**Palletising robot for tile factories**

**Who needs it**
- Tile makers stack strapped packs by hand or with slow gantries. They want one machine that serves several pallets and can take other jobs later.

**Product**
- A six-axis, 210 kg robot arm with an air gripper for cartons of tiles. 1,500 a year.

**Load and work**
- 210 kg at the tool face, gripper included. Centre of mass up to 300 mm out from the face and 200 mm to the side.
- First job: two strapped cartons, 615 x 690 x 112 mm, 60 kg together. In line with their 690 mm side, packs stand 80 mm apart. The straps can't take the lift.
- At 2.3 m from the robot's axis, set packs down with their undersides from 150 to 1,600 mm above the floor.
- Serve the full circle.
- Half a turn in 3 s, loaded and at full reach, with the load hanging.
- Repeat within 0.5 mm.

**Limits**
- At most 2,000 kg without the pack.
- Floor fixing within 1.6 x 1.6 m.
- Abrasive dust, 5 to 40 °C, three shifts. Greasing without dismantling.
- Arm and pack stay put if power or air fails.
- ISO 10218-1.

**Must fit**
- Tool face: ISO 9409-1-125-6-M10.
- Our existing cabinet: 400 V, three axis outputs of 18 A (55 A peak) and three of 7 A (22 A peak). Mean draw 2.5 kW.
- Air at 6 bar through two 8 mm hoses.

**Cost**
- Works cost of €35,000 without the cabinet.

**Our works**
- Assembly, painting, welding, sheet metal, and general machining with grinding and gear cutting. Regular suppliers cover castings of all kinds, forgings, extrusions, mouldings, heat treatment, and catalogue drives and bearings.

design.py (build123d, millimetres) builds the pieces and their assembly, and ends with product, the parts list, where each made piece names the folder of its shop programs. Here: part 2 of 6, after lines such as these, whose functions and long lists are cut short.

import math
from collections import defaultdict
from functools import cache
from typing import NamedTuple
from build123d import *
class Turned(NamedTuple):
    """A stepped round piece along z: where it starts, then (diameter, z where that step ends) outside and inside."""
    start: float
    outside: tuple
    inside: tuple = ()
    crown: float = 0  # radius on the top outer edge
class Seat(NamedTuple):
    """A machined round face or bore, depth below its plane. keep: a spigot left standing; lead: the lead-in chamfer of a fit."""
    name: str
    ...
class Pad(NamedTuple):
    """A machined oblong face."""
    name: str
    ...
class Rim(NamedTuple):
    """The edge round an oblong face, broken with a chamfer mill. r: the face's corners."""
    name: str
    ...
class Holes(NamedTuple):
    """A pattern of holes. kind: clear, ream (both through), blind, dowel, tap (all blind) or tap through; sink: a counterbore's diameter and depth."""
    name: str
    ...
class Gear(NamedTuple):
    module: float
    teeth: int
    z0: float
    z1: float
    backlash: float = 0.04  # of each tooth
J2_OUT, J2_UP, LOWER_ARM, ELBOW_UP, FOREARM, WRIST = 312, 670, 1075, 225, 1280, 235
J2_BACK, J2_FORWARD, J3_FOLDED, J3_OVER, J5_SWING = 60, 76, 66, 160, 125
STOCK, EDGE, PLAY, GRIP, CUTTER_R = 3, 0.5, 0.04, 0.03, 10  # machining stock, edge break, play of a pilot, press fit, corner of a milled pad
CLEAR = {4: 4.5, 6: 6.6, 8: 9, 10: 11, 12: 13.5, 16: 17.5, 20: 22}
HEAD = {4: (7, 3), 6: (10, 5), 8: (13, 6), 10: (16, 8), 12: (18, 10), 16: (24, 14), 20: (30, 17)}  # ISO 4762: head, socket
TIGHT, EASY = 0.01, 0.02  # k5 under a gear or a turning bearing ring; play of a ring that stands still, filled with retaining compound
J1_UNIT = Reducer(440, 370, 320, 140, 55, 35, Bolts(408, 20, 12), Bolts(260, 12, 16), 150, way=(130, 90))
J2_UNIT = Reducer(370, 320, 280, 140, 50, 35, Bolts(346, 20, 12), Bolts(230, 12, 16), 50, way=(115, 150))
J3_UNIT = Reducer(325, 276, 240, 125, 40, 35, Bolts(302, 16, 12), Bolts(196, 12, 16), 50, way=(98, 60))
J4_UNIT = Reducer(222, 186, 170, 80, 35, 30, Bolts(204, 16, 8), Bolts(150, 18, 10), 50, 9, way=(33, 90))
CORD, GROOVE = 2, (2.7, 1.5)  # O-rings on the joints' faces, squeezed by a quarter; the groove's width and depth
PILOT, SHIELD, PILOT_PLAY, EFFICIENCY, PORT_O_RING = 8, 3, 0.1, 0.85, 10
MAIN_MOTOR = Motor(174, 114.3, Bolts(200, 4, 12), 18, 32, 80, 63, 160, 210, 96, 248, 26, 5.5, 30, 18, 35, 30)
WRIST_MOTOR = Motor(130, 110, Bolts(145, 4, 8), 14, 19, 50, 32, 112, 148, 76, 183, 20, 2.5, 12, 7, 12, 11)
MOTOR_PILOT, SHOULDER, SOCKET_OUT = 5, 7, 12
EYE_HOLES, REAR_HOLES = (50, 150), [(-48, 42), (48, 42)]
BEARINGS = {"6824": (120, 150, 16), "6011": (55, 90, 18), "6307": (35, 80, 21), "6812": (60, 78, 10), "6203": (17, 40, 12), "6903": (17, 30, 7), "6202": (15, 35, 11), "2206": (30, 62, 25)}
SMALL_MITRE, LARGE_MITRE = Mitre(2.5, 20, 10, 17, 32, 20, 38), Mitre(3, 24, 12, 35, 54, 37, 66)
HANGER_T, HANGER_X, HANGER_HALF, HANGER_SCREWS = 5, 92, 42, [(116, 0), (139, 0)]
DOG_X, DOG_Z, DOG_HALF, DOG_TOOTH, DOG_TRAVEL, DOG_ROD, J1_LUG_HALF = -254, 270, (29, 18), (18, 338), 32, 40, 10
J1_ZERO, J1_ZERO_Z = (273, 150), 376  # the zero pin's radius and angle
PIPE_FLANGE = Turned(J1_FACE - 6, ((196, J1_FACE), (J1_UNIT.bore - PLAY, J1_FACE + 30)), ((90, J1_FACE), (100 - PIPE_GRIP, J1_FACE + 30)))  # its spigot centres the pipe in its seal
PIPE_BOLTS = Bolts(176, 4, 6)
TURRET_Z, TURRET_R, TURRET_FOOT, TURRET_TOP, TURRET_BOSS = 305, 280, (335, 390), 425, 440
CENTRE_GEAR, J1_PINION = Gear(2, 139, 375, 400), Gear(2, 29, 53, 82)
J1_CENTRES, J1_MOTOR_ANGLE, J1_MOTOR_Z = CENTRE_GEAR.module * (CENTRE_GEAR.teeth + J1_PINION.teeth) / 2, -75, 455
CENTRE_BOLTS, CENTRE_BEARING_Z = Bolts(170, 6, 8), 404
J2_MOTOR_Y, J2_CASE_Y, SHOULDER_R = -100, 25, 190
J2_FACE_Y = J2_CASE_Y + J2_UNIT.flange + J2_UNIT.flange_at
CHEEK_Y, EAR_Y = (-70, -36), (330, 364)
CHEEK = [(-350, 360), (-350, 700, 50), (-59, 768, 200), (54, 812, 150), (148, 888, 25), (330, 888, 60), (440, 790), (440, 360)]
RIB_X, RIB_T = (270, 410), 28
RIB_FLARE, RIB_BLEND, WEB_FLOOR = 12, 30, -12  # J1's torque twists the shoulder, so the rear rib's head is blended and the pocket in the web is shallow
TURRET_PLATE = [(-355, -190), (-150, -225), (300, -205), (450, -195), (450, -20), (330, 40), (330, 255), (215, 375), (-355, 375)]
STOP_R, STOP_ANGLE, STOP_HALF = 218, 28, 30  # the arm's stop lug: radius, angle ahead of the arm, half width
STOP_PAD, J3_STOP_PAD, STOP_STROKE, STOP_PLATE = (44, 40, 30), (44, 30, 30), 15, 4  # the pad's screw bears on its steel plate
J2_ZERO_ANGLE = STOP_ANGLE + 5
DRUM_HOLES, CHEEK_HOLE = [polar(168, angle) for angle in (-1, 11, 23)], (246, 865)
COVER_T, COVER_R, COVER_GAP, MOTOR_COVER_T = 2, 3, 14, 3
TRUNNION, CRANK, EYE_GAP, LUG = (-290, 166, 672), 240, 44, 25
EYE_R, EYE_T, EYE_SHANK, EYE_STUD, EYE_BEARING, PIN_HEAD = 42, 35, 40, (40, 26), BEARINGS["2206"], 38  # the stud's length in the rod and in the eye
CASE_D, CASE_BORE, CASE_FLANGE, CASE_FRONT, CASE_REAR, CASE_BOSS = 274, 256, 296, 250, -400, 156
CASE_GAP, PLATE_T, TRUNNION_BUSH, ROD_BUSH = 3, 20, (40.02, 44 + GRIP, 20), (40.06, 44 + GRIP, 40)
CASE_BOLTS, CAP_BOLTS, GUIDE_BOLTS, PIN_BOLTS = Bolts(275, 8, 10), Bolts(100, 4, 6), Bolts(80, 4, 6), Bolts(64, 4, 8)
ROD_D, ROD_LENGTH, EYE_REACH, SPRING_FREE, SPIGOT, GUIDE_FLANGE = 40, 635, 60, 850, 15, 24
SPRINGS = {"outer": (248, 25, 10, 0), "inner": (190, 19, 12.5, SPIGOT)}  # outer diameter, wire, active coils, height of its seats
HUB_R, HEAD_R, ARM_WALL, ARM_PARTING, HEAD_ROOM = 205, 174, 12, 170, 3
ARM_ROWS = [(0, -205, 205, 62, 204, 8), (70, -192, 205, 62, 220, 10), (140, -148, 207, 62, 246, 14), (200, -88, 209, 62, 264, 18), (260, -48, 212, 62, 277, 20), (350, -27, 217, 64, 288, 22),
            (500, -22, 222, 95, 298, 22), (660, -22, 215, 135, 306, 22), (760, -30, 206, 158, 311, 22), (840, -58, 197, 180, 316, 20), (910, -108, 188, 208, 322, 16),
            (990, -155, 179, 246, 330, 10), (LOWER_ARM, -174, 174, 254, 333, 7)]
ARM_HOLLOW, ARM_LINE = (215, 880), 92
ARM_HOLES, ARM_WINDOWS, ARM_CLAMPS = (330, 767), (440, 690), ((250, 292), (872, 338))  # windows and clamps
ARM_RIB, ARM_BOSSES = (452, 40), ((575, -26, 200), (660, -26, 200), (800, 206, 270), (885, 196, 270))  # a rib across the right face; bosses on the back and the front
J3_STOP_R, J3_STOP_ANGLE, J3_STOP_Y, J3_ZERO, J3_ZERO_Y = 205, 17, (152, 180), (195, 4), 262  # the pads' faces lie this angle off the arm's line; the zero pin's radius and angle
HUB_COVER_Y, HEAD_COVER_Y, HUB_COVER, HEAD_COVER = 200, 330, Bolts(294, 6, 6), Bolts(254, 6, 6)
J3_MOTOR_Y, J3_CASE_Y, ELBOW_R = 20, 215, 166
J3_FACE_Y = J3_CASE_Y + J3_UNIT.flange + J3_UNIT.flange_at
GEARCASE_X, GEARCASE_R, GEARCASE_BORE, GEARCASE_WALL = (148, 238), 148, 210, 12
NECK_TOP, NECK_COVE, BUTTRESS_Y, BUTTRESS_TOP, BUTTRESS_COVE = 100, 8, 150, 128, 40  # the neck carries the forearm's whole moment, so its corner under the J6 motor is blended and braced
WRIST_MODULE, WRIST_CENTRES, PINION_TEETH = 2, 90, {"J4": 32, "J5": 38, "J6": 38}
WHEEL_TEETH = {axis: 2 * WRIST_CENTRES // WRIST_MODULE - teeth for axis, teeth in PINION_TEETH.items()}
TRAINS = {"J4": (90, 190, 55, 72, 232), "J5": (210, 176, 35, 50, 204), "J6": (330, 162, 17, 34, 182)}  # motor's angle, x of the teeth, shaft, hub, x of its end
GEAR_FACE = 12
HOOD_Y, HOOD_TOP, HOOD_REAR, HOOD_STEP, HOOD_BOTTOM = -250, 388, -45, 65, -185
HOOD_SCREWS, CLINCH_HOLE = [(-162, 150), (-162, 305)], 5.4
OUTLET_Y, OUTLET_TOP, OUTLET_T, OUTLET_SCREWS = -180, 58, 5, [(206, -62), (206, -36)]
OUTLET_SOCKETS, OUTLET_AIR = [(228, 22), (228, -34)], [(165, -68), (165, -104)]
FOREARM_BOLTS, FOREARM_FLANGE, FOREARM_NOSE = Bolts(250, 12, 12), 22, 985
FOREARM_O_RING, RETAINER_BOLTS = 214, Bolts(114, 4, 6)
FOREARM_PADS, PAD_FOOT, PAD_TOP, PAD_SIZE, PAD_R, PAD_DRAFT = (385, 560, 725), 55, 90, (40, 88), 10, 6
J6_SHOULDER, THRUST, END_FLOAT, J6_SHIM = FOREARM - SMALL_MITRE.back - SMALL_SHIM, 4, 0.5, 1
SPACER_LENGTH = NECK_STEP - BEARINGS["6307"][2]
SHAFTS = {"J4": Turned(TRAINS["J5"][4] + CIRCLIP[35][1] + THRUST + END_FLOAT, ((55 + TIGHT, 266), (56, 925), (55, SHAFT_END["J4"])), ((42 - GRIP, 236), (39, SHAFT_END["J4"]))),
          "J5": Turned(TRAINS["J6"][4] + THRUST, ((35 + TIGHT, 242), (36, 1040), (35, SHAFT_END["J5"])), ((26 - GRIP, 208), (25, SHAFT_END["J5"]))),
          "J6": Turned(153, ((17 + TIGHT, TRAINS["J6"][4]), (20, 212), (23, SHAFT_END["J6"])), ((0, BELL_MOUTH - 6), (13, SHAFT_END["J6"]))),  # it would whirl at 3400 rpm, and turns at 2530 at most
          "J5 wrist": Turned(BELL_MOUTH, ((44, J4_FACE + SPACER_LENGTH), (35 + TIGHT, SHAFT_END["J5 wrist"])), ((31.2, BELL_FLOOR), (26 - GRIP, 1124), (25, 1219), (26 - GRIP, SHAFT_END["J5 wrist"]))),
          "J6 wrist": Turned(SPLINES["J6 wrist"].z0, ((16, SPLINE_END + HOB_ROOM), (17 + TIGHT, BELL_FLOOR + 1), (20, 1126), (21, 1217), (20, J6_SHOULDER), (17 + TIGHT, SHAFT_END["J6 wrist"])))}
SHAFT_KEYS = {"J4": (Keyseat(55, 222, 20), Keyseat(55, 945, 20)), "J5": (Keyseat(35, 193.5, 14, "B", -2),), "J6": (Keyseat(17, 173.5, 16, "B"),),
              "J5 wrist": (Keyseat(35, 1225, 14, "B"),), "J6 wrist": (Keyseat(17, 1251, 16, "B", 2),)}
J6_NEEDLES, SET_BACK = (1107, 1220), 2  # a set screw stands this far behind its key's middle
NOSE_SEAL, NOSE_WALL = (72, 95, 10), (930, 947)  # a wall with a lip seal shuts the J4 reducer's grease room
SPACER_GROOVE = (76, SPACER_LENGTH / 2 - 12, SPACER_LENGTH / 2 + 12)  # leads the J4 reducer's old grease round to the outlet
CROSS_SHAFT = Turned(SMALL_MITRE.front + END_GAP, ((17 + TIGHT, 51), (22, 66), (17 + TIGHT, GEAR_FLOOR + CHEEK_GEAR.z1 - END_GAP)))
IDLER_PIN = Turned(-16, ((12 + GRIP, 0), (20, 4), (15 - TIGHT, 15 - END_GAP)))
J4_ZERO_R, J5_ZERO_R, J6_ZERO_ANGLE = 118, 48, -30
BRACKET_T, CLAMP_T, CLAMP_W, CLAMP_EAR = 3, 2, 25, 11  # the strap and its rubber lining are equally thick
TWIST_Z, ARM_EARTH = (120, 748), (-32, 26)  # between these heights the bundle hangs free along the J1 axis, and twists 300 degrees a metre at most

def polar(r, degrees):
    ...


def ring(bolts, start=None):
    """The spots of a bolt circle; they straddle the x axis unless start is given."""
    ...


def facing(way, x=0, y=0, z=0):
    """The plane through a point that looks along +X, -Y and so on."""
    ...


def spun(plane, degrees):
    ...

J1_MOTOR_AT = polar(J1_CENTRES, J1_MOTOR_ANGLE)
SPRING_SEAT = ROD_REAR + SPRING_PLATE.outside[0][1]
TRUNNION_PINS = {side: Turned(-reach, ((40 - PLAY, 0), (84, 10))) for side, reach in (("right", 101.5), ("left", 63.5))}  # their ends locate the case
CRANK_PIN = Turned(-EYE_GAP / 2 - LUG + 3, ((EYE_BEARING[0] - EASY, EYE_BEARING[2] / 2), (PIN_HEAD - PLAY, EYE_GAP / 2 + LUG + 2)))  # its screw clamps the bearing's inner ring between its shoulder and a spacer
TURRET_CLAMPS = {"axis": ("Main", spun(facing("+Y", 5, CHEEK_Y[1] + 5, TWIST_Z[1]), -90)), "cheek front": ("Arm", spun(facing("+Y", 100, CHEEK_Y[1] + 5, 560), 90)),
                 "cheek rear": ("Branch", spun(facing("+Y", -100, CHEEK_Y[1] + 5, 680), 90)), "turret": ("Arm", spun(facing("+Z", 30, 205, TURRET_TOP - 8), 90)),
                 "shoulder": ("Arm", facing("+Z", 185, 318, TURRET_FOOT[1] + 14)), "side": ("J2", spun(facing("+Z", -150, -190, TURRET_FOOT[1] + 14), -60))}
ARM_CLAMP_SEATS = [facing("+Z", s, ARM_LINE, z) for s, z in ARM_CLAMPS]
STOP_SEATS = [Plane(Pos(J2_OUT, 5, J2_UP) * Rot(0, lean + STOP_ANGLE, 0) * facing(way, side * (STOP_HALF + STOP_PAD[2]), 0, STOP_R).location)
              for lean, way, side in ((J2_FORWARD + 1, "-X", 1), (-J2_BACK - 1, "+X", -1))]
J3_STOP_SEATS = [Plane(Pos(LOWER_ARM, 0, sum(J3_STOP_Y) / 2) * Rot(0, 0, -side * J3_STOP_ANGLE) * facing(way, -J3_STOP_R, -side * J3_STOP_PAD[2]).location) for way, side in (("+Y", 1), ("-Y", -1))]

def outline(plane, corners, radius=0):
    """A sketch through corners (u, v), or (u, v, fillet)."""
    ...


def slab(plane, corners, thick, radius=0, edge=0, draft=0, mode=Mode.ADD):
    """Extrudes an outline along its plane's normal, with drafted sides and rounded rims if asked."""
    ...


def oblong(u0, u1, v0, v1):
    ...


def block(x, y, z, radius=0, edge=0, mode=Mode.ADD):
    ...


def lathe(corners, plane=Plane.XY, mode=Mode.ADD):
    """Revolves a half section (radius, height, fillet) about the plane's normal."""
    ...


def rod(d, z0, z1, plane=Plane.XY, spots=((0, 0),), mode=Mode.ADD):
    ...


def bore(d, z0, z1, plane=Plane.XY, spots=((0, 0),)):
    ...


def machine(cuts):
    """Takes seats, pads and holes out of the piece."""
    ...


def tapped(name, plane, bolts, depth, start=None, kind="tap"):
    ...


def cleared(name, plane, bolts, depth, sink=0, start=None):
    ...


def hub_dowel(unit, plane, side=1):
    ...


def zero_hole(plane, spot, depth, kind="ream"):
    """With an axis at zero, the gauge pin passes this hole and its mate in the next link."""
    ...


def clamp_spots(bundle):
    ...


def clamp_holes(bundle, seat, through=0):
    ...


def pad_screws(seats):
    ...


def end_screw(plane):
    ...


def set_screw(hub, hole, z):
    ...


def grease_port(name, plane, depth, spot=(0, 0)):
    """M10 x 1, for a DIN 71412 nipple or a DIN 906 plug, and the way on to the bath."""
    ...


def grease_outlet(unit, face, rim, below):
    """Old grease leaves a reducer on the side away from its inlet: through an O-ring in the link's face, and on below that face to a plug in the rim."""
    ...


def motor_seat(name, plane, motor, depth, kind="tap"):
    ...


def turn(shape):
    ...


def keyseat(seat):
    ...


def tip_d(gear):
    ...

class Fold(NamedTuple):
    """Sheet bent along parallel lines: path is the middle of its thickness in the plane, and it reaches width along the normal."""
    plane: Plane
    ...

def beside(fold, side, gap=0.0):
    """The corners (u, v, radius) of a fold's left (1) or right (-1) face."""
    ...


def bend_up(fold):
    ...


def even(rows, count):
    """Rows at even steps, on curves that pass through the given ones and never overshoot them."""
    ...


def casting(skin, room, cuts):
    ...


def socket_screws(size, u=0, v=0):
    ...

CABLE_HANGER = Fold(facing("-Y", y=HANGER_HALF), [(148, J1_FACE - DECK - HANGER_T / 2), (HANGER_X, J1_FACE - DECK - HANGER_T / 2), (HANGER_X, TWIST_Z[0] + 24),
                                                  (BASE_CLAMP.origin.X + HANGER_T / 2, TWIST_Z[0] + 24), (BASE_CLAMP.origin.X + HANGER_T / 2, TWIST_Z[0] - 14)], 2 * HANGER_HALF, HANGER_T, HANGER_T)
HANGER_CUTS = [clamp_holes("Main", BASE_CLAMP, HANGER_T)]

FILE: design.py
def make_cable_hanger():
    """Holds the lower clamp on the J1 axis; its foot passes between two hub screws"""
    with BuildPart() as hanger:
        bend_up(CABLE_HANGER)
        for side in (-1, 1):
            slab(facing("+X", 70), [(side * HANGER_HALF, 154), (side * 18, 172), (side * 18, 190), (side * HANGER_HALF, 190)], 90, mode=Mode.SUBTRACT)
        bore(CLEAR[6], 170, 190, spots=HANGER_SCREWS)
        machine(HANGER_CUTS)
    return hanger.part


PIPE_FLANGE_CUTS = [cleared("pipe screws", facing("-Z", z=PIPE_FLANGE.start), PIPE_BOLTS, 6)]


def make_turned(shape, cuts=(), keys=(), grooves=()):
    """Pins, bushes, sleeves, plates and covers that come off the lathe. grooves: (diameter, from, to)."""
    with BuildPart() as piece:
        turn(shape)
        for d, z0, z1 in grooves:
            lathe(oblong(d / 2, d, z0, z1), mode=Mode.SUBTRACT)
        machine(cuts)
        for seat in keys:
            keyseat(seat)
    return piece.part


def make_disc(bolts, thick, hole=0):
    """A round cover or flange with its screw holes."""
    with BuildPart() as disc:
        with BuildSketch():
            Circle(bolts.circle / 2 + 10)
            with Locations(*ring(bolts)):
                Circle(CLEAR[bolts.thread] / 2, mode=Mode.SUBTRACT)
            if hole:
                Circle(hole / 2, mode=Mode.SUBTRACT)
        extrude(amount=thick)
    return disc.part


# ======== Turret

J2_AXIS = facing("+Y", J2_OUT, 0, J2_UP)
TRUNNION_AXIS = facing("+Y", TRUNNION[0], 0, TRUNNION[2])
J1_MOTOR_SEAT, J2_MOTOR_SEAT = facing("+Z", *J1_MOTOR_AT, J1_MOTOR_Z), facing("-Y", J2_OUT, J2_MOTOR_Y, J2_UP)
J1_GREASE_BOSS = Plane((*J1_MOTOR_AT, 412), z_dir=(*polar(1, -105), 0)).offset(124)
PIN_SEATS = {"right": facing("-Y", TRUNNION[0], CHEEK_Y[0] - 2, TRUNNION[2]), "left": TRUNNION_AXIS.offset(EAR_Y[1] + 2)}


@cache
def turret_skin():
    with BuildPart(mode=Mode.PRIVATE) as skin:
        lathe([(0, TURRET_Z - STOCK), (228, TURRET_Z - STOCK), (232, TURRET_Z + 3), (TURRET_R, TURRET_Z + 3, 8), (TURRET_R, 356, 12), (205, 372), (175, TURRET_TOP, 20),
               (82, TURRET_TOP, 6), (76, TURRET_BOSS), (0, TURRET_BOSS)])
        slab(Plane.XY.offset(TURRET_FOOT[0]), TURRET_PLATE, TURRET_FOOT[1] - TURRET_FOOT[0], 30, 6)
        lathe([(0, 340), (112, 340), (116, J1_MOTOR_Z - 2, 3), (0, J1_MOTOR_Z - 2)], facing("+Z", *J1_MOTOR_AT))
        slab(J1_MOTOR_SEAT.offset(-10), oblong(-88, 88, -88, 88), 10 + STOCK, 31)
        rod(36, -24, 0, J1_GREASE_BOSS)
        lathe([(0, J2_MOTOR_Y - STOCK), (146, J2_MOTOR_Y - STOCK, 6), (152, -76, 5), (SHOULDER_R - 3, -74, 14), (SHOULDER_R, J2_CASE_Y + STOCK), (0, J2_CASE_Y + STOCK)], J2_AXIS)
        slab(facing("-Y", y=CHEEK_Y[1]), CHEEK, CHEEK_Y[1] - CHEEK_Y[0], edge=6)
        slab(facing("-Y", y=12), [(175, 370), (435, 370), (425, 470, 80), (455, 570), (175, 570)], 70, edge=8)  # web under the shoulder
        for x in RIB_X:  # ribs under the J2 motor
            slab(facing("+X", x), [(-195, 375), (-55, 375), (-55, 545), (-85, 545)], RIB_T, edge=6)
        rear, front = RIB_X[0], RIB_X[0] + RIB_T
        head = [(228, 560), (228, 552), (rear - RIB_FLARE, 528, RIB_BLEND), (rear, 460), (front, 460), (front + RIB_FLARE, 524, RIB_BLEND), (345, 530), (345, 560)]
        slab(facing("-Y", y=CHEEK_Y[0]), head, CHEEK_Y[0] - J2_MOTOR_Y)  # the rear rib flares into the motor's boss
        slab(facing("-Y", y=EAR_Y[1]), [(-348, 370), (-60, 370), (-250, 712, 45), (-348, 712, 45)], EAR_Y[1] - EAR_Y[0], edge=6)
        rod(96, CHEEK_Y[0] - 2 - STOCK, TRUNNION[1] - CASE_BOSS - CASE_GAP, TRUNNION_AXIS)
        rod(88, TRUNNION[1] + CASE_BOSS + CASE_GAP, EAR_Y[1] + 2 + STOCK, TRUNNION_AXIS)
        for seat in STOP_SEATS:
            inward = 1 if seat.y_dir.dot(J2_AXIS.origin - seat.origin) > 0 else -1
            slab(seat.offset(-28), oblong(-55, 19, *sorted((-24 * inward, 60 * inward))), 28, 6)
            slab(seat, oblong(-55, -STOP_PAD[0] / 2 - 5, *sorted((-24 * inward, 60 * inward))), STOP_PAD[2] - 10, 6)
        for bundle, seat in TURRET_CLAMPS.values():
            half = clamp_spots(bundle)[1][1] + 10
            slab(seat.offset(-30), oblong(-15, 15, -half, half), 30, 8)
    return skin.part


@cache
def turret_room():
    with BuildPart(mode=Mode.PRIVATE) as room:
        lathe([(0, 280), (181, 280), (181, 359), (150, 359), (150, 403, 2), (55, 403), (55, 470), (0, 470)])
        lathe([(0, 363), (80, 363, 10), (80, 425, 10), (0, 425)], facing("+Z", *polar(J1_CENTRES + 12, J1_MOTOR_ANGLE)))  # grease room round the pinion
        rod(70, -97, 15, J1_MOTOR_SEAT)
        rod(40 - 2 * STOCK, CHEEK_Y[0] - 20, EAR_Y[1] + 20, TRUNNION_AXIS)
        lathe([(221, 290), (266, 290), (265, 345, 6), (222, 345, 6)])
        block((215, 270), (-J1_LUG_HALF, J1_LUG_HALF), (TURRET_Z + 3, 350), mode=Mode.SUBTRACT)  # the lug that meets the stop dog
        rod(28, J1_ZERO_Z, TURRET_FOOT[1] + 10, spots=[polar(*J1_ZERO)])
        slab(facing("+X", 400), [(-145, 396), (-78, 396), (-78, 446), (-122, 446)], 48, 12)  # window in the front rib
        rod(16, 260, 308, facing("+X", 0, -125, 430))
        rod(22, CHEEK_Y[0] - 10, CHEEK_Y[1] + 10, facing("+Y", CHEEK_HOLE[0], 0, CHEEK_HOLE[1]))
        lathe([(0, -130), (35, -130), (35, -78), (82, -78), (90, -66), (130, -62, 10), (156, -36), (156, 50), (0, 50)], J2_AXIS)
        slab(facing("-Y", y=CHEEK_Y[1] + 2), [(-275, 391), (-195, 391, 10), (-180, 428, 10), (-85, 428), (-85, 640), (-200, 600), (-275, 540)], 40, 25)  # cable window
        slab(facing("-Y", y=30), [(194, 380), (408, 380), (408, 498), (345, 478), (270, 478), (194, 514)], 30 - WEB_FLOOR, 10, 6)
        for corners in ([(215, -180), (425, -175), (425, -35), (315, 15), (285, -40)], [(-325, -150), (-255, -150), (-300, 0), (-225, 195), (-90, 290), (-90, 315), (-325, 315)], [(100, 315), (100, 285), (235, 185), (300, 50), (300, 240), (205, 315)]):
            slab(Plane.XY.offset(300), corners, 68, 8)  # pockets under the foot
    return room.part


TURRET_CUTS = [
    Seat("J1 face", facing("-Z", z=TURRET_Z), 480),
    Seat("J1 pilot", facing("-Z", z=TURRET_Z), J1_UNIT.case_d, 52, 1),
    tapped("J1 case screws", facing("-Z", z=TURRET_Z), J1_UNIT.case, 24),
    Seat("centre bearing", facing("-Z", z=403), BEARINGS["6824"][1] + EASY, 17, 1),
    Seat("inner ring's relief", facing("-Z", z=420), 140, 1),
    Seat("pipe seal", facing("-Z", z=421), 120, 12),
    Pad("J1 motor face", J1_MOTOR_SEAT, 180, 180),
    *motor_seat("J1", J1_MOTOR_SEAT, MAIN_MOTOR, 21),
    *[clamp_holes(*clamp) for clamp in TURRET_CLAMPS.values()],
    Holes("equipment holes", facing("-Y", J2_OUT, -75, J2_UP), DRUM_HOLES, 8, 14, "tap"), Holes("equipment hole", facing("+Z", 300, sum(CHEEK_Y) / 2, 888), [(0, 0)], 10, 16, "tap"),
    zero_hole(facing("+Z", z=J1_ZERO_Z), polar(*J1_ZERO), J1_ZERO_Z - TURRET_Z - 3), zero_hole(Plane(Pos(J2_OUT, 5, J2_UP) * Rot(0, J2_ZERO_ANGLE, 0) * Pos(0, 0, SHOULDER_R)), (0, 0), 8, "dowel"),
    Seat("J2 face", J2_AXIS.offset(J2_CASE_Y), 384),
    Seat("J2 pilot", J2_AXIS.offset(J2_CASE_Y), J2_UNIT.case_d, 57, 1),
    tapped("J2 case screws", J2_AXIS.offset(J2_CASE_Y), J2_UNIT.case, 24),
    Seat("J2 motor face", J2_MOTOR_SEAT, 300),
    *motor_seat("J2", J2_MOTOR_SEAT, MAIN_MOTOR, 21),
    *[cut for side, seat in PIN_SEATS.items() for cut in (Seat("pin face", seat, 100, rise=18), Seat("trunnion bore", seat, 40, -TRUNNION_PINS[side].start - 21.5, 1), tapped("trunnion screws", seat, PIN_BOLTS, 18))],
    *pad_screws(STOP_SEATS),
    *grease_port("inlet", J1_GREASE_BOSS, 40), *grease_port("inlet", J2_MOTOR_SEAT, 42, (0, 124)),
]


def make_turret():
    with BuildPart() as turret:
        casting(turret_skin(), turret_room(), TURRET_CUTS)
    return turret.part


# Motor covers, in their motor's frame: the screws go into its lifting holes on -y
COVER_BACK = -MAIN_MOTOR.square / 2 - COVER_GAP - MOTOR_COVER_T / 2
COVER_END = -MAIN_MOTOR.cap_end - 10
MOTOR_COVERS = {"J1": Fold(Plane.XY.offset(COVER_END), [(-80, COVER_BACK), (102, COVER_BACK), (102, 104)], 240, MOTOR_COVER_T),
                "J2": Fold(Plane.XY.offset(COVER_END), [(80, 87), (109, 57), (109, -73), (80, COVER_BACK), (-80, COVER_BACK), (-109, -73), (-109, 57), (-80, 87)], 252, MOTOR_COVER_T)}


def make_motor_cover(axis):
    with BuildPart() as cover:
        bend_up(MOTOR_COVERS[axis])
        bore(CLEAR[8], 90, 110, facing("-Y"), [(0, -z) for z in EYE_HOLES])
        if axis == "J2":
            block((-120, 120), (44, 100), (-165, 0), mode=Mode.SUBTRACT)  # open beside the power plug
    return cover.part


def make_motor_cover_end(axis):
    corners = [(*p, 4) for p in MOTOR_COVERS[axis].path] + [(-80, 104, 4)] * (axis == "J1")
    with BuildPart() as end:
        slab(Plane.XY.offset(COVER_END - COVER_T), corners, COVER_T)
    return end.part


# ======== Balancer

@cache
def balancer_skin():
    with BuildPart(mode=Mode.PRIVATE) as skin:
        r = CASE_D / 2
        lathe([(0, CASE_REAR - STOCK - 4), (r - 30, CASE_REAR - STOCK), (r, CASE_REAR + 36, 30), (r, CASE_FRONT - 50, 20), (CASE_FLANGE / 2, CASE_FRONT - 32, 8), (CASE_FLANGE / 2, CASE_FRONT + 2), (0, CASE_FRONT + 6)])
        for way in ("+Y", "-Y"):
            lathe([(0, 118), (50, 118), (40, CASE_BOSS + 2), (0, CASE_BOSS + 4)], facing(way))
    return skin.part


@cache
def balancer_room():
    with BuildPart(mode=Mode.PRIVATE) as room:
        r = CASE_BORE / 2
        lathe([(0, CASE_REAR - 62), (38, CASE_REAR - 60), (38, CASE_REAR + 18), (r - 25, CASE_REAR + 18, 8), (r, CASE_REAR + 40, 20), (r, CASE_FRONT + 80), (0, CASE_FRONT + 84)])
    return room.part


BALANCER_CUTS = [
    Seat("front face", facing("+Z", z=CASE_FRONT), CASE_FLANGE + 8, rise=7), tapped("front plate screws", facing("+Z", z=CASE_FRONT), CASE_BOLTS, 20),
    Seat("rear face", facing("-Z", z=CASE_REAR), 230, rise=7), tapped("cap screws", facing("-Z", z=CASE_REAR), CAP_BOLTS, 12),
    *[cut for seat in (facing("+Y", y=CASE_BOSS), facing("-Y", y=-CASE_BOSS)) for cut in (Seat("boss face", seat, 90), Seat("bush seat", seat, round(TRUNNION_BUSH[1]), TRUNNION_BUSH[2], 1, bored="blind"))],
]
FRONT_PLATE_CUTS = [cleared("front plate screws", facing("+Z", z=PLATE_T), CASE_BOLTS, PLATE_T, 11), tapped("guide screws", facing("+Z", z=PLATE_T), GUIDE_BOLTS, 13)]
GUIDE_CUTS = [cleared("guide screws", facing("+Z", z=GUIDE_FLANGE), GUIDE_BOLTS, GUIDE_FLANGE), *grease_port("inlet", facing("+Y", 0, 50, 11), 29)]
PIN_CUTS, CRANK_PIN_CUTS = [cleared("trunnion screws", facing("+Z", z=10), PIN_BOLTS, 10)], [Holes("crank pin screw", facing("-Z", z=CRANK_PIN.start), [(0, 0)], 12, 28, "tap")]
ROD_CUTS = [Holes("eye stud", facing("+Z", z=ROD_LENGTH), [(0, 0)], 24, 44, "tap"), Holes("spring plate screw", facing("-Z"), [(0, 0)], 20, 42, "tap")]


def make_balancer_case():
    with BuildPart() as case:
        casting(balancer_skin(), balancer_room(), BALANCER_CUTS)
    return case.part


EYE_TOP = facing("+Z", z=EYE_T / 2)
EYE_CUTS = [Seat("shoulder", EYE_TOP, EYE_BEARING[1] - 6, EYE_T), Seat("bearing seat", EYE_TOP, EYE_BEARING[1] - GRIP, (EYE_T + EYE_BEARING[2]) / 2, 1, bored="blind"),
            Seat("butt face", facing("+Y", y=EYE_REACH), 56), Holes("stud", facing("+Y", y=EYE_REACH), [(0, 0)], 24, 32, "tap through", fine=2),
            Holes("grease inlet", Plane((0, 0, 0), z_dir=(-1, 1, 0)).offset(EYE_R), [(0, 0)], 10, 12, "tap through", fine=1)]


def make_rod_eye(machined=True):
    """The crank pin lies along z, and the shank points to +y."""
    flat, neck = polar(EYE_R, 45), (EYE_SHANK / 2, EYE_R * math.sqrt(2) - EYE_SHANK / 2)
    half = [(*flat, 0), (*neck, 8), (EYE_SHANK / 2, EYE_REACH + STOCK, 0)]
    with BuildPart() as eye:
        rod(2 * EYE_R, -EYE_T / 2, EYE_T / 2)
        slab(EYE_TOP.offset(-EYE_T), half + [(-u, v, r) for u, v, r in half[::-1]], EYE_T)
        bore(EYE_BEARING[1] - 12, -EYE_T / 2, EYE_T / 2)
        machine(EYE_CUTS * machined)
    return eye.part


def make_bar(d, length, cuts):
    with BuildPart() as bar:
        rod(d, 0, length)
        chamfer(bar.edges().filter_by(GeomType.CIRCLE), EDGE)
        machine(cuts)
    return bar.part


def spring_length(which):
    return CASE_FRONT - SPRING_SEAT - 2 * SPRINGS[which][3]


def make_spring(which):
    outer, wire, _, _ = SPRINGS[which]
    return make_ring(outer - 2 * wire, outer, spring_length(which))


# ======== Lower arm; x along it, y to its front, z to the robot's left

def arm_loft(rows):
    """A boxy section with round edges at each row, drafted both ways from the parting."""
    sections = []
    for x, back, front, right, left, r in rows:
        mid = max(ARM_PARTING, right + r + 4)
        a, b = 0.025 * (mid - right), 0.025 * (left - mid)
        corners = [(back + a, right, r), (front - a, right, r), (front, mid, 0), (front - b, left, r), (back + b, left, r), (back, mid, 0)]
        sections.append(outline(facing("+X", x), corners).face())
    loft(sections)


@cache
def arm_rows():
    hub, head, turns = ARM_ROWS[0], ARM_ROWS[-1], (6, 15, 30, 45, 60, 75)
    round_hub = [(-x, -y, y, *hub[3:]) for x, y in (polar(HUB_R, a) for a in turns)]
    round_head = [(LOWER_ARM + x, -y, y, *head[3:]) for x, y in (polar(HEAD_R, a) for a in turns[::-1])]
    return even(round_hub + ARM_ROWS + round_head, 44)


J3_ON_ARM = facing("+Z", LOWER_ARM)
CRANK_SEAT, CRANK_BACK = facing("+Z", 0, -CRANK, TRUNNION[1] + EYE_GAP / 2 + LUG), facing("-Z", 0, -CRANK, TRUNNION[1] - EYE_GAP / 2 - LUG)


@cache
def arm_skin():
    with BuildPart(mode=Mode.PRIVATE) as skin:
        arm_loft(arm_rows())
        bore(2 * (EYE_R + STOCK), TRUNNION[1] - EYE_GAP / 2 - 5, TRUNNION[1] + EYE_GAP / 2 + 5, spots=[(0, -CRANK)])
        for z in (TRUNNION[1] - EYE_GAP / 2 - LUG - STOCK, TRUNNION[1] + EYE_GAP / 2):  # fork for the balancer's eye
            slab(Plane.XY.offset(z), [(-100, -160), (-30, -CRANK - 36, 30), (30, -CRANK - 36, 30), (100, -160)], LUG + STOCK)
        rod(HEAD_COVER.circle + 22, HEAD_COVER_Y - 30, HEAD_COVER_Y + 1.5, J3_ON_ARM)
        slab(spun(Plane.XY.offset(-12), STOP_ANGLE), oblong(STOP_R - 22, STOP_R + 22, -STOP_HALF, STOP_HALF), 84, 6, 4)
        for seat, back, stock in zip(ARM_CLAMP_SEATS, (ARM_EARTH[0] - 14, -16), (STOCK, 0)):
            slab(seat.offset(-28), oblong(back, 16, -42, 42), 28 + stock, 8, draft=3)
        slab(Plane.XY.offset(79), oblong(ARM_RIB[0] - 4, ARM_RIB[0] + 4, ARM_LINE - ARM_RIB[1], ARM_LINE + ARM_RIB[1]), 10, 3, 2)
        for x, y, z in ARM_BOSSES:
            lathe([(0, -12), (18, -12), (16, 0, 2), (0, 0)], facing("+Y" if y > 0 else "-Y", x, y, z))
        corners = [tuple(seat.from_local_coords((u, 0, 0)))[:2] for seat, way in zip(J3_STOP_SEATS, (1, -1)) for u in (-24 * way, 24 * way)]
        slab(Plane.XY.offset(J3_STOP_Y[0]), corners, 56, 2)  # carries the J3 stop pads
        slab(spun(J3_ON_ARM.offset(J3_ZERO_Y), J3_ZERO[1]), [(160, -22), (J3_ZERO[0] + 10, -11, 8), (J3_ZERO[0] + 10, 11, 8), (160, 22)], 20)
    return skin.part


def head_way(unit):
    """The recess in which the heads of a reducer's case screws go round."""
    return unit.case.circle + HEAD[unit.case.thread][0] + 2 * HEAD_ROOM


@cache
def arm_room():
    with BuildPart(mode=Mode.PRIVATE) as room:
        w = ARM_WALL
        arm_loft([(x, back + w + 3, front - w, right + w, left - w, 12) for x, back, front, right, left, _ in arm_rows() if ARM_HOLLOW[0] < x < ARM_HOLLOW[1]])
        slab(Plane.XY.offset(112), [(30, 186), (130, 128), (178, 20), (168, -45), (250, -10), (250, 186)], 84, 12, 8)  # the hollow runs out round both hubs
        block((195, 250), (-30, 180), (180, 236), 12, 8)
        lathe([(120, J2_FACE_Y + 33), (184, J2_FACE_Y + 33, 10), (184, HUB_COVER_Y - 20, 10), (120, HUB_COVER_Y - 20)])
        slab(Plane.XY.offset(256), [(840, -25), (895, -52), (887, 0), (915, 100), (968, 158), (840, 165)], 44, 10, 8)
        rod(50, 20, 220, spots=[(x, ARM_LINE) for x in ARM_HOLES])
        for x in ARM_WINDOWS:
            block((x - 70, x + 70), (ARM_LINE - 34, ARM_LINE + 34), (240, 350), 32)
        for plane, unit, face, wall, cover, cover_y in ((Plane.XY, J2_UNIT, J2_FACE_Y, 30, HUB_COVER, HUB_COVER_Y), (J3_ON_ARM, J3_UNIT, J3_FACE_Y, 20, HEAD_COVER, HEAD_COVER_Y)):
            rim, heads, case, pilot = face - unit.flange_at + HEAD_ROOM - STOCK, head_way(unit) / 2 - STOCK, unit.case_d / 2 + 9, unit.carrier_d / 2 - STOCK
            pocket, scoop, relief = cover.circle / 2 - 10, cover.circle / 2 + 14, unit.flange_d / 2 + (14 if unit is J3_UNIT else 4)
            lathe([(0, rim - 80), (relief, rim - 80), (relief, rim), (heads, rim), (heads, rim + 12), (case, rim + 12), (case, face - PILOT), (pilot, face - PILOT), (pilot, face - STOCK),
                   (45, face - STOCK), (45, face + wall + STOCK), (pocket, face + wall + STOCK), (pocket, cover_y + 2), (scoop, cover_y + 2), (scoop + 12, cover_y + 70), (0, cover_y + 70)], plane)
    return room.part


def arm_end_cuts(name, x, r, unit, face, wall, cover, cover_y):
    rim = facing("-Z", x, 0, face - unit.flange_at + HEAD_ROOM)
    return [Seat(f"{name} pilot", facing("-Z", x, 0, face - PILOT), unit.carrier_d, PILOT, 1), hub_dowel(unit, facing("-Z", x, 0, face)),
            Seat(f"{name} flange room", rim, unit.flange_d + 4 * HEAD_ROOM), Seat(f"{name} screw heads' way", rim, head_way(unit), unit.case.thread),
            Seat(f"{name} cover face", facing("+Z", x, 0, cover_y), cover.circle + 24),
            Seat(f"{name} screw face", facing("+Z", x, 0, face + wall), unit.hub.circle + 30),
            cleared(f"{name} hub screws", facing("+Z", x, 0, face + wall), unit.hub, wall + 1),
            tapped(f"{name} cover screws", facing("+Z", x, 0, cover_y), cover, 12),
            *grease_outlet(unit, facing("-Z", x, 0, face), r - EDGE, 0.4 * wall)]


ARM_CUTS = [
    *arm_end_cuts("J2", 0, HUB_R, J2_UNIT, J2_FACE_Y, 30, HUB_COVER, HUB_COVER_Y), *arm_end_cuts("J3", LOWER_ARM, HEAD_R, J3_UNIT, J3_FACE_Y, 20, HEAD_COVER, HEAD_COVER_Y),
    Seat("crank pin face", CRANK_SEAT, 48), Seat("crank pin head", CRANK_SEAT, PIN_HEAD, LUG + 1, 1, bored="through"),
    Seat("crank pin", CRANK_SEAT.offset(-LUG - EYE_GAP), EYE_BEARING[0], LUG + STOCK, bored="through"), Seat("crank screw face", CRANK_BACK, 48),
    Pad("earth pad", Plane(ARM_CLAMP_SEATS[0].location * Pos(-15, 0)), 74, 94),
    Holes("earth screw", ARM_CLAMP_SEATS[0], [ARM_EARTH], 6, 12, "tap"), *[clamp_holes("Arm", seat) for seat in ARM_CLAMP_SEATS], *pad_screws(J3_STOP_SEATS),
    zero_hole(Plane(Rot(0, 0, J2_ZERO_ANGLE) * facing("+X", STOP_R + 23, 0, 5).location), (0, 0), 46), zero_hole(J3_ON_ARM.offset(J3_ZERO_Y + 20), polar(*J3_ZERO), 20),
]


def make_lower_arm():
    with BuildPart() as arm:
        casting(arm_skin(), arm_room(), ARM_CUTS)
    return arm.part


# ======== Elbow

J3_AXIS, J4_AXIS = facing("+Y"), facing("+X", z=ELBOW_UP)
J3_MOTOR_SEAT = facing("-Y", y=J3_MOTOR_Y)
WRIST_MOTOR_AT = {axis: polar(WRIST_CENTRES, train[0]) for axis, train in TRAINS.items()}
WRIST_MOTOR_SEATS = {axis: facing("-X", GEARCASE_X[0], y, ELBOW_UP + z) for axis, (y, z) in WRIST_MOTOR_AT.items()}
DRUM_PAD = Plane(Rot(0, -19, 0) * facing("+X", 174, 190).location)
STAY_SEAT, STAY_SCREWS = facing("+Y", 205, 152, 222), [(-14, 0), (14, 0)]


def neck_haunch():
    """Widens the neck to the right, under the motor plate"""
    rear = GEARCASE_X[0]
    with BuildPart(mode=Mode.PRIVATE) as haunch:
        slab(facing("-Y", y=60), [(60, 60), (170, 60), (170, 112), (rear, 112), (rear, NECK_TOP, NECK_COVE), (60, NECK_TOP)], 120)
        slab(Plane.XY.offset(50), [(65, 50), (85, 26), (120, 26, 50), (160, -50), (170, -50), (170, 50)], 70, mode=Mode.INTERSECT)
        slab(facing("+X", 50), [(60, 64), (60, 120), (-55, 120), (-55, 96)], 130, mode=Mode.INTERSECT)
    return haunch.part

def neck_buttress():
    """Ties the gear case to the J3 drum, to the left of the J6 motor"""
    rear = GEARCASE_X[0]
    with BuildPart(mode=Mode.PRIVATE) as buttress:
        slab(facing("-Y", y=210), [(60, 50), (170, 50), (170, 230), (rear, 230), (rear, BUTTRESS_TOP, BUTTRESS_COVE), (60, BUTTRESS_TOP)], 80)
        slab(facing("+X", 50), [(135, 60), (155, 60), (205, 118, 30), (142, 225), (135, 225)], 130, mode=Mode.INTERSECT)
        slab(Plane.XY.offset(NECK_TOP), [(0, 100), (rear, 100), (rear, BUTTRESS_Y, 5), (0, BUTTRESS_Y)], 130, mode=Mode.SUBTRACT)
    return buttress.part


@cache
def elbow_skin():
    with BuildPart(mode=Mode.PRIVATE) as skin:
        rear, front = GEARCASE_X
        lathe([(0, J3_MOTOR_Y - STOCK), (113, J3_MOTOR_Y - STOCK), (113, 147, 4), (ELBOW_R, 152, 16), (ELBOW_R, J3_CASE_Y + STOCK), (0, J3_CASE_Y + STOCK)], J3_AXIS)
        block((-60, 60), (0, 147), (105, 120), mode=Mode.SUBTRACT)  # under the J6 motor
        lathe([(0, rear + 10), (GEARCASE_R - 3, rear + 10, 8), (GEARCASE_R, front + STOCK), (0, front + STOCK)], J4_AXIS)
        slab(J4_AXIS.offset(rear - STOCK), oblong(-144, 144, -116, 158), 32, 34, 3)  # motor plate
        slab(facing("-Y", y=160), [(30, -105), (128, -72, 70), (214, 42, 100), (230, 95, 100), (230, 165), (rear, 165), (rear, NECK_TOP, NECK_COVE), (30, NECK_TOP)], 134, edge=14)  # neck
        add([neck_haunch(), neck_buttress()])
        for y, z in HOOD_SCREWS:
            block((rear - 22, rear - COVER_T), (y - 12, -145), (z - 13, z + 13), 4)
            block((rear - 22, rear + 28), (-151, -145), (z - 13, z + 13), 2)
            rod(34, rear + 2, rear + 46, facing("+X"), [(-134, z)])
        block((rear + 8, front - 14), (-156, -130), (ELBOW_UP - 38, ELBOW_UP + 38), 6, 4)  # equipment pad
        block((178, 232), (125, STAY_SEAT.origin.Y + STOCK), (200, 244), 4)
        block((190, 222), (-76, -22), (OUTLET_TOP, 115), 8)  # carries the outlet bracket
        slab(facing("-Y", y=J3_CASE_Y - 2), [polar(150, -4), polar(174, -4), polar(174, 10), polar(150, 10)], 50, edge=3)  # zero mark pad
        slab(DRUM_PAD.offset(-20), oblong(-20, 20, -26, 26), 20, 5, 2)
        for angle, side in ((J3_FOLDED + 1 + J3_STOP_ANGLE - 90, 1), (270 - J3_OVER - 1 - J3_STOP_ANGLE, -1)):  # lugs that meet the J3 stop pads
            slab(spun(facing("-Y", y=J3_STOP_Y[1]), angle), [(140, 0, 0), (J3_STOP_R + 23, 0, 3), (J3_STOP_R + 23, side * 30, 10), (140, side * 62, 0)], J3_STOP_Y[1] - J3_STOP_Y[0])
    return skin.part


@cache
def elbow_room():
    with BuildPart(mode=Mode.PRIVATE) as room:
        lathe([(0, -10), (35, -10), (35, 38), (82, 38, 8), (92, 70), (92, 162), (135, 162), (135, 240), (0, 240)], J3_AXIS)
        rod(GEARCASE_BORE - 2 * STOCK, GEARCASE_X[0] + GEARCASE_WALL + STOCK, GEARCASE_X[1] + 30, J4_AXIS)
        slab(facing("-Y", y=138), [(60, -50), (118, -50), (152, 20), (118, 60), (60, 60)], 84, 14, 8)  # the neck is hollow only beside the drum, and solid where it is narrowest
    return room.part


ELBOW_CUTS = [
    Seat("J3 face", J3_AXIS.offset(J3_CASE_Y), 340),
    Seat("J3 pilot", J3_AXIS.offset(J3_CASE_Y), J3_UNIT.case_d, 52, 1),
    tapped("J3 case screws", J3_AXIS.offset(J3_CASE_Y), J3_UNIT.case, 24), zero_hole(spun(J3_AXIS.offset(J3_STOP_Y[1]), -90), polar(*J3_ZERO), 10, "dowel"),
    Pad("stay pad", STAY_SEAT, 66, 56), Holes("stay screws", STAY_SEAT, STAY_SCREWS, 8, 16, "tap"),
    Seat("J3 motor face", J3_MOTOR_SEAT, 236),
    *motor_seat("J3", J3_MOTOR_SEAT, MAIN_MOTOR, 21),
    Seat("forearm face", J4_AXIS.offset(GEARCASE_X[1]), 304),
    Seat("O-ring seat", J4_AXIS.offset(GEARCASE_X[1]), FOREARM_O_RING + 2 * CORD + 0.5, GROOVE[1]),
    Seat("gear room", J4_AXIS.offset(GEARCASE_X[1] - GROOVE[1]), GEARCASE_BORE, GEARCASE_X[1] - GROOVE[1] - GEARCASE_X[0] - GEARCASE_WALL, 1),
    Seat("J6 shaft bearing", J4_AXIS.offset(GEARCASE_X[0] + GEARCASE_WALL), BEARINGS["6903"][1] + EASY, BEARINGS["6903"][2] + END_FLOAT, 1, bored="blind"),
    Seat("inner ring's relief", J4_AXIS.offset(SHAFTS["J6"].start - END_FLOAT), 25, 0.5),
    tapped("forearm screws", J4_AXIS.offset(GEARCASE_X[1]), FOREARM_BOLTS, 22, 0),
    Pad("motor plate", facing("-X", GEARCASE_X[0], 0, ELBOW_UP + 24), 289, 282),
    *[cut for axis, seat in WRIST_MOTOR_SEATS.items() for cut in (Seat("pinion room", seat, WRIST_MODULE * PINION_TEETH[axis] + 8, 57), *motor_seat(axis, seat, WRIST_MOTOR, 15))],
    Holes("hood screws", facing("+X", GEARCASE_X[0] - COVER_T), HOOD_SCREWS, 6, 13, "tap"),
    Holes("outlet screws", facing("-Z", z=OUTLET_TOP), [(x, -y) for x, y in OUTLET_SCREWS], 8, 15, "tap"),
    Holes("boss plugs", facing("+X", GEARCASE_X[0] + 46), [(-139, z) for _, z in HOOD_SCREWS], 10, 14, "tap"),
    Holes("equipment holes", facing("-Y", 190, -156, ELBOW_UP), oblong(-24, 24, -27, 27), 8, 12, "tap"), Holes("equipment holes", DRUM_PAD, oblong(-10, 10, -16, 16), 6, 8, "tap"),
    Holes("equipment holes", facing("+X", GEARCASE_X[0] + 29), [(-128, 350), (-116, 120)], 6, 8, "tap"),
    *grease_port("inlet", facing("-Y", 190, -156, ELBOW_UP), 56), *grease_port("outlet", facing("+Z", 198, 0, ELBOW_UP + GEARCASE_R - 1.5), 26),
    Holes("grease inlet", facing("-Z", 0, 100, -113), [(0, 0)], 10, 23, "tap through", (18, 1), 1),
]


def make_elbow_housing():
    with BuildPart() as housing:
        casting(elbow_skin(), elbow_room(), ELBOW_CUTS)
    return housing.part


HOOD_FRONT_X = GEARCASE_X[0] - COVER_T / 2
HOOD = Fold(facing("+X", -95), [(HOOD_Y + 1, HOOD_BOTTOM - 5), (HOOD_Y + 1, 308), (-165, HOOD_TOP - 1), (68, HOOD_TOP - 1)], 250)
HOOD_WALLS = {"front": Fold(facing("-Y", y=18), [(HOOD_FRONT_X, HOOD_TOP), (HOOD_FRONT_X, HOOD_STEP), (104, HOOD_STEP), (104, HOOD_BOTTOM), (20, HOOD_BOTTOM)], 18 - HOOD_Y - COVER_T),
              "rear": Fold(facing("-Y", y=144), [(20, HOOD_BOTTOM), (-44, HOOD_BOTTOM), (-92, -125), (-92, 97), (HOOD_REAR, 127), (HOOD_REAR, HOOD_TOP)], 144 - HOOD_Y - COVER_T)}
HOOD_LID = Fold(facing("+X", HOOD_REAR - 1), [(40, HOOD_TOP + 1), (78, HOOD_TOP + 1), (148, 310), (148, 178)], 188)
HOOD_CUTS = [Holes("lid nuts", facing("+Z", z=HOOD_TOP), [(x, 54) for x in (-20, 50, 120)], CLINCH_HOLE, COVER_T)]


def make_hood():
    rim = beside(HOOD_WALLS["front"], 1)[1:-1] + beside(HOOD_WALLS["rear"], 1)[1:-1]
    with BuildPart() as hood:
        bend_up(HOOD)
        slab(facing("-Y", y=100), [(GEARCASE_X[0], 400), *rim, (HOOD_REAR - 1, 400)], 400, mode=Mode.INTERSECT)
        bore(CLEAR[6], 240, 260, facing("-Y"), [(u, -v) for u, v in REAR_HOLES])
        machine(HOOD_CUTS)
    return hood.part


def make_hood_wall(which):
    under_hood = [(HOOD_Y, -200, 0), *[c[:2] for c in beside(HOOD, -1, 0.4)[1:3]]]
    under_hood[1] = (HOOD_Y, under_hood[1][1] - 2.3)
    edge = {"front": [(-152, HOOD_TOP - COVER_T), (-152, 268), (-166, 258), (-166, 192), (-152, 182), (-152, 110), (-186, 85), (-186, -20), (20, -20), (20, -200)],
            "rear": [(76, HOOD_TOP - COVER_T), (145, 308), (145, -200)]}[which]
    with BuildPart() as wall:
        bend_up(HOOD_WALLS[which])
        slab(facing("+X", -100), under_hood + edge, 260, mode=Mode.INTERSECT)
        if which == "front":
            bore(CLEAR[6], 140, 150, facing("+X"), HOOD_SCREWS)
        else:
            (x0, z0), (x1, z1) = HOOD_WALLS[which].path[3:5]
            slab(Plane((x0, 150, z0), (x1 - x0, 0, z1 - z0), (0, -1, 0)), oblong(-400, 10, -400, 50), 132, mode=Mode.SUBTRACT)  # clears the J3 drum
    return wall.part


def make_hood_lid():
    with BuildPart() as lid:
        bend_up(HOOD_LID)
        bore(CLEAR[4], -1, 5, HOOD_CUTS[0].plane, HOOD_CUTS[0].spots)
    return lid.part


OUTLET = Fold(facing("+X", 146), [(OUTLET_Y + OUTLET_T / 2, -125), (OUTLET_Y + OUTLET_T / 2, OUTLET_TOP - OUTLET_T / 2), (-22, OUTLET_TOP - OUTLET_T / 2)], 156, OUTLET_T, OUTLET_T)
OUTLET_APRON = Fold(facing("-Y", y=-85), [(300, 2), (300, -42), (220, -122)], -85 - OUTLET_Y - OUTLET_T, BRACKET_T)
TOOL_SOCKET_SEAT = Plane((262, -122, -80), (0, 1, 0), (1, 0, -1)).offset(BRACKET_T / 2)
OUTLET_FACE = facing("-Y", y=OUTLET_Y)
OUTLET_CLAMP = spun(facing("-Z", OUTLET_SCREWS[0][0], -105, OUTLET_TOP - OUTLET_T), 135)
OUTLET_CUTS = [Holes("socket screws", OUTLET_FACE, [p for spot in OUTLET_SOCKETS for p in socket_screws("10B", *spot)], 4, OUTLET_T, "tap through"), clamp_holes("Arm", OUTLET_CLAMP, OUTLET_T)]


def make_outlet_bracket():
    with BuildPart() as bracket:
        bend_up(OUTLET)
        slab(OUTLET_FACE.offset(-10), [(304, -40), (304, -130), (214, -130)], 20, mode=Mode.SUBTRACT)
        for x in ((140, 168), (244, 310)):
            block(x, (OUTLET_Y + 24, 0), (50, 60), mode=Mode.SUBTRACT)
        for u, v in OUTLET_SOCKETS:
            slab(OUTLET_FACE.offset(-10), oblong(u - 33, u + 33, v - 17.5, v + 17.5), 20, 2, mode=Mode.SUBTRACT)
        bore(16.5, -10, 10, OUTLET_FACE, OUTLET_AIR)
        bore(CLEAR[6], -10, 10, OUTLET_FACE, [(256, -70)])
        bore(CLEAR[8], 50, 60, spots=OUTLET_SCREWS)
        machine(OUTLET_CUTS)
    return bracket.part


def make_outlet_apron():
    with BuildPart() as apron:
        bend_up(OUTLET_APRON)
        bore(16.5, -10, 10, TOOL_SOCKET_SEAT)
        bore(CLEAR[8], 290, 310, facing("+X"), [(-99, -26)])
    return apron.part


STAY_Z, STAY_END = 178, (262, 320)
CABLE_STAY = Fold(facing("+X", 178), [(STAY_SEAT.origin.Y + 3, 240), (STAY_SEAT.origin.Y + 3, STAY_Z - 3), (STAY_END[1] + 10, STAY_Z - 3)], 126, 6, 6)  # it ends under its clamp, so the J3 loop meets only rubber
STAY_CLAMP = spun(facing("+Z", *STAY_END, STAY_Z), -90)
STAY_CUTS = [clamp_holes("Arm", STAY_CLAMP, CABLE_STAY.t)]


def make_cable_stay():
    with BuildPart() as stay:
        bend_up(CABLE_STAY)
        slab(Plane.XY.offset(160), [(170, 175), (220, 270), (220, 350), (170, 350)], 30, mode=Mode.SUBTRACT)
        slab(Plane.XY.offset(160), [(232, 140), (310, 140), (310, 300), (258, 300), (232, 200)], 90, mode=Mode.SUBTRACT)
        bore(CLEAR[8], 0, CABLE_STAY.t, STAY_SEAT, STAY_SCREWS)
        machine(STAY_CUTS)
    return stay.part


# ======== Forearm

ALONG = facing("+X")
FOREARM_RIM, FOREARM_REAR = GEARCASE_X[1] - 12, TRAINS["J4"][4]  # the spigot guides before the J6 shaft's bearing enters its seat
LOOP_SCREWS, PAD_TAPER = [(0, -26), (0, 26)], (PAD_TOP - PAD_FOOT) * math.tan(math.radians(PAD_DRAFT))


@cache
def forearm_skin():
    with BuildPart(mode=Mode.PRIVATE) as skin:
        seat, nose = GEARCASE_X[1], FOREARM_NOSE
        lathe([(0, seat - 20), (108, seat - 20), (110, seat - 7), (GEARCASE_R, seat - 2), (GEARCASE_R, seat + FOREARM_FLANGE + 1.5, 4), (104, seat + FOREARM_FLANGE + 5, 14), (84, 305, 120),
               (77, 400, 400), (74, 895, 40), (100, 935, 20), (113, 950, 10), (113, nose - 1), (104, nose + 8), (0, nose + 8)], ALONG)
        lathe([(0, nose - 28), (12, nose - 22, 3), (12, nose + 8), (0, nose + 8)], facing("+X", y=J4_ZERO_R - 5))
        slab(facing("-Y", y=160), [(seat - 18, 0), (seat - 13, -160), (nose + 1, -160), (nose + 6, 0), (nose + 1, 160), (seat - 13, 160)], 320, mode=Mode.INTERSECT)  # draft on both ends
        for x in FOREARM_PADS:
            slab(facing("+Z", x, 0, PAD_FOOT), oblong(-PAD_SIZE[0] / 2, PAD_SIZE[0] / 2, -PAD_SIZE[1] / 2, PAD_SIZE[1] / 2), PAD_TOP + STOCK - PAD_FOOT, PAD_R, draft=PAD_DRAFT)
    return skin.part


@cache
def forearm_room():
    with BuildPart(mode=Mode.PRIVATE) as room:
        lathe([(0, 160), (86, 164), (86, FOREARM_REAR - STOCK), (32, FOREARM_REAR - STOCK), (32, 266), (76, 266, 8), (70, 305, 100), (65, 400, 400), (62, NOSE_WALL[0], 8),
               (42, NOSE_WALL[0]), (42, NOSE_WALL[1] + 2), (89, NOSE_WALL[1] + 2, 6), (89, 1060), (0, 1064)], ALONG)
    return room.part


FOREARM_CUTS = [
    Seat("rear face", facing("-X", FOREARM_RIM), 230, rise=7),
    Seat("spigot", facing("-X", FOREARM_RIM), 306, GEARCASE_X[1] - FOREARM_RIM, 1, GEARCASE_BORE - PILOT_PLAY),
    Seat("recess", facing("-X", FOREARM_RIM), 180, FOREARM_REAR - FOREARM_RIM),
    Seat("shaft seal", facing("-X", FOREARM_REAR), 72, 28),
    Seat("inner ring's relief", facing("-X", FOREARM_REAR), 80, 20),
    Seat("J4 shaft bearing", facing("-X", FOREARM_REAR), BEARINGS["6011"][1] + EASY, BEARINGS["6011"][2], 1),
    tapped("retainer screws", facing("-X", FOREARM_REAR), RETAINER_BOLTS, 15),
    Seat("nose face", ALONG.offset(FOREARM_NOSE), 256, rise=6), zero_hole(ALONG.offset(FOREARM_NOSE), (J4_ZERO_R, 0), 12, "dowel"),
    Seat("J4 pilot", ALONG.offset(FOREARM_NOSE), J4_UNIT.case_d, 17, 1),
    Seat("seal face", ALONG.offset(FOREARM_NOSE), 110, FOREARM_NOSE - NOSE_WALL[1]), Seat("nose seal", ALONG.offset(NOSE_WALL[1]), *NOSE_SEAL[1:], 1),
    *grease_port("inlet", Plane((960, 0, 0), z_dir=(0, 1, 1)).offset(113), 26),
    tapped("J4 case screws", ALONG.offset(FOREARM_NOSE), J4_UNIT.case, 22),
    Seat("flange face", ALONG.offset(GEARCASE_X[1] + FOREARM_FLANGE), 306, keep=224),
    cleared("forearm screws", ALONG.offset(GEARCASE_X[1] + FOREARM_FLANGE), FOREARM_BOLTS, FOREARM_FLANGE, start=0),
    *[Pad("equipment pad", facing("+Z", x, 0, PAD_TOP), 50, 96) for x in FOREARM_PADS],
    *[Rim("pad edge", facing("+Z", x, 0, PAD_TOP), *[size - 2 * PAD_TAPER for size in PAD_SIZE], PAD_R - PAD_TAPER) for x in FOREARM_PADS],
    *[Holes("pad screws", facing("+Z", x, 0, PAD_TOP), LOOP_SCREWS, 8, 16, "tap") for x in FOREARM_PADS],
]


def make_forearm():
    with BuildPart() as forearm:
        casting(forearm_skin(), forearm_room(), FOREARM_CUTS)
    return forearm.part


HOSE_LOOP, LOOP_CLAMP = Fold(facing("+X", -10), [(-36, 3), (98, 3), (98, 57), (6, 57), (6, 14)], 20, 6, 9), facing("+Z", 0, 59, 60)
LOOP_CUTS = [Holes("way for the key", facing("+Z", z=60), LOOP_SCREWS[1:], 7.5, HOSE_LOOP.t), Holes("loop screws", facing("-Z"), LOOP_SCREWS, CLEAR[8], HOSE_LOOP.t),
             clamp_holes("Branch", LOOP_CLAMP, HOSE_LOOP.t)]


def make_hose_loop():
    with BuildPart() as loop:
        bend_up(HOSE_LOOP)
        machine(LOOP_CUTS)
    return loop.part


# ======== Gears and shafts
# The servo gears are finish-hobbed in tempered steel on their ground bores, and gas-nitrided, so no quench moves their teeth. Their flanks bear 370 to 520 MPa
# (770 at peak), where the tempered steel alone endures 790. With a flank grinder they would be case-hardened

def wheel(axis):
    _, x, shaft, hub, end = TRAINS[axis]
    gear = Gear(WRIST_MODULE, WHEEL_TEETH[axis], x, x + GEAR_FACE)
    return Turned(x, ((tip_d(gear), gear.z1), (hub, end)), ((shaft - EASY * (axis == "J5"), end),)), gear  # the J5 wheel has no room for a set screw, and is warmed on


def pinion(axis):
    z, end = TRAINS[axis][1] - GEARCASE_X[0], WRIST_MOTOR.shaft_end + 4
    gear = Gear(WRIST_MODULE, PINION_TEETH[axis], z, z + GEAR_FACE)
    return Turned(SHOULDER, ((34, z), (tip_d(gear), gear.z1)) + ((34, end),) * (gear.z1 < end), ((WRIST_MOTOR.shaft, end),)), gear


GEAR_CUTS = {"centre": [cleared("centre gear screws", facing("+Z", z=CENTRE_GEAR.z1), CENTRE_BOLTS, 25, 9)],
             "J4 wheel": [set_screw(TRAINS["J4"][3], TRAINS["J4"][2], SHAFT_KEYS["J4"][0].middle - SET_BACK)]}
J6_SHAFT_CUTS, IDLER_PIN_CUTS = ([end_screw(facing("+Z", z=shape.outside[-1][1]))] for shape in (SHAFTS["J6 wrist"], IDLER_PIN))
CROSS_SHAFT_CUTS = [end_screw(facing("-Z", z=CROSS_SHAFT.start)), end_screw(facing("+Z", z=CROSS_SHAFT.outside[-1][1]))]
SPACER_CUTS = [Holes("grease way", facing(way, z=SPACER_LENGTH / 2).offset(SPACER_GROOVE[0] / 2), [(0, 0)], 10, 4) for way in ("+X", "-X")]
MITRE_CUTS = [set_screw(LARGE_MITRE.hub, LARGE_MITRE.bore, SHAFT_KEYS["J5 wrist"][0].middle - SET_BACK - FOREARM)]
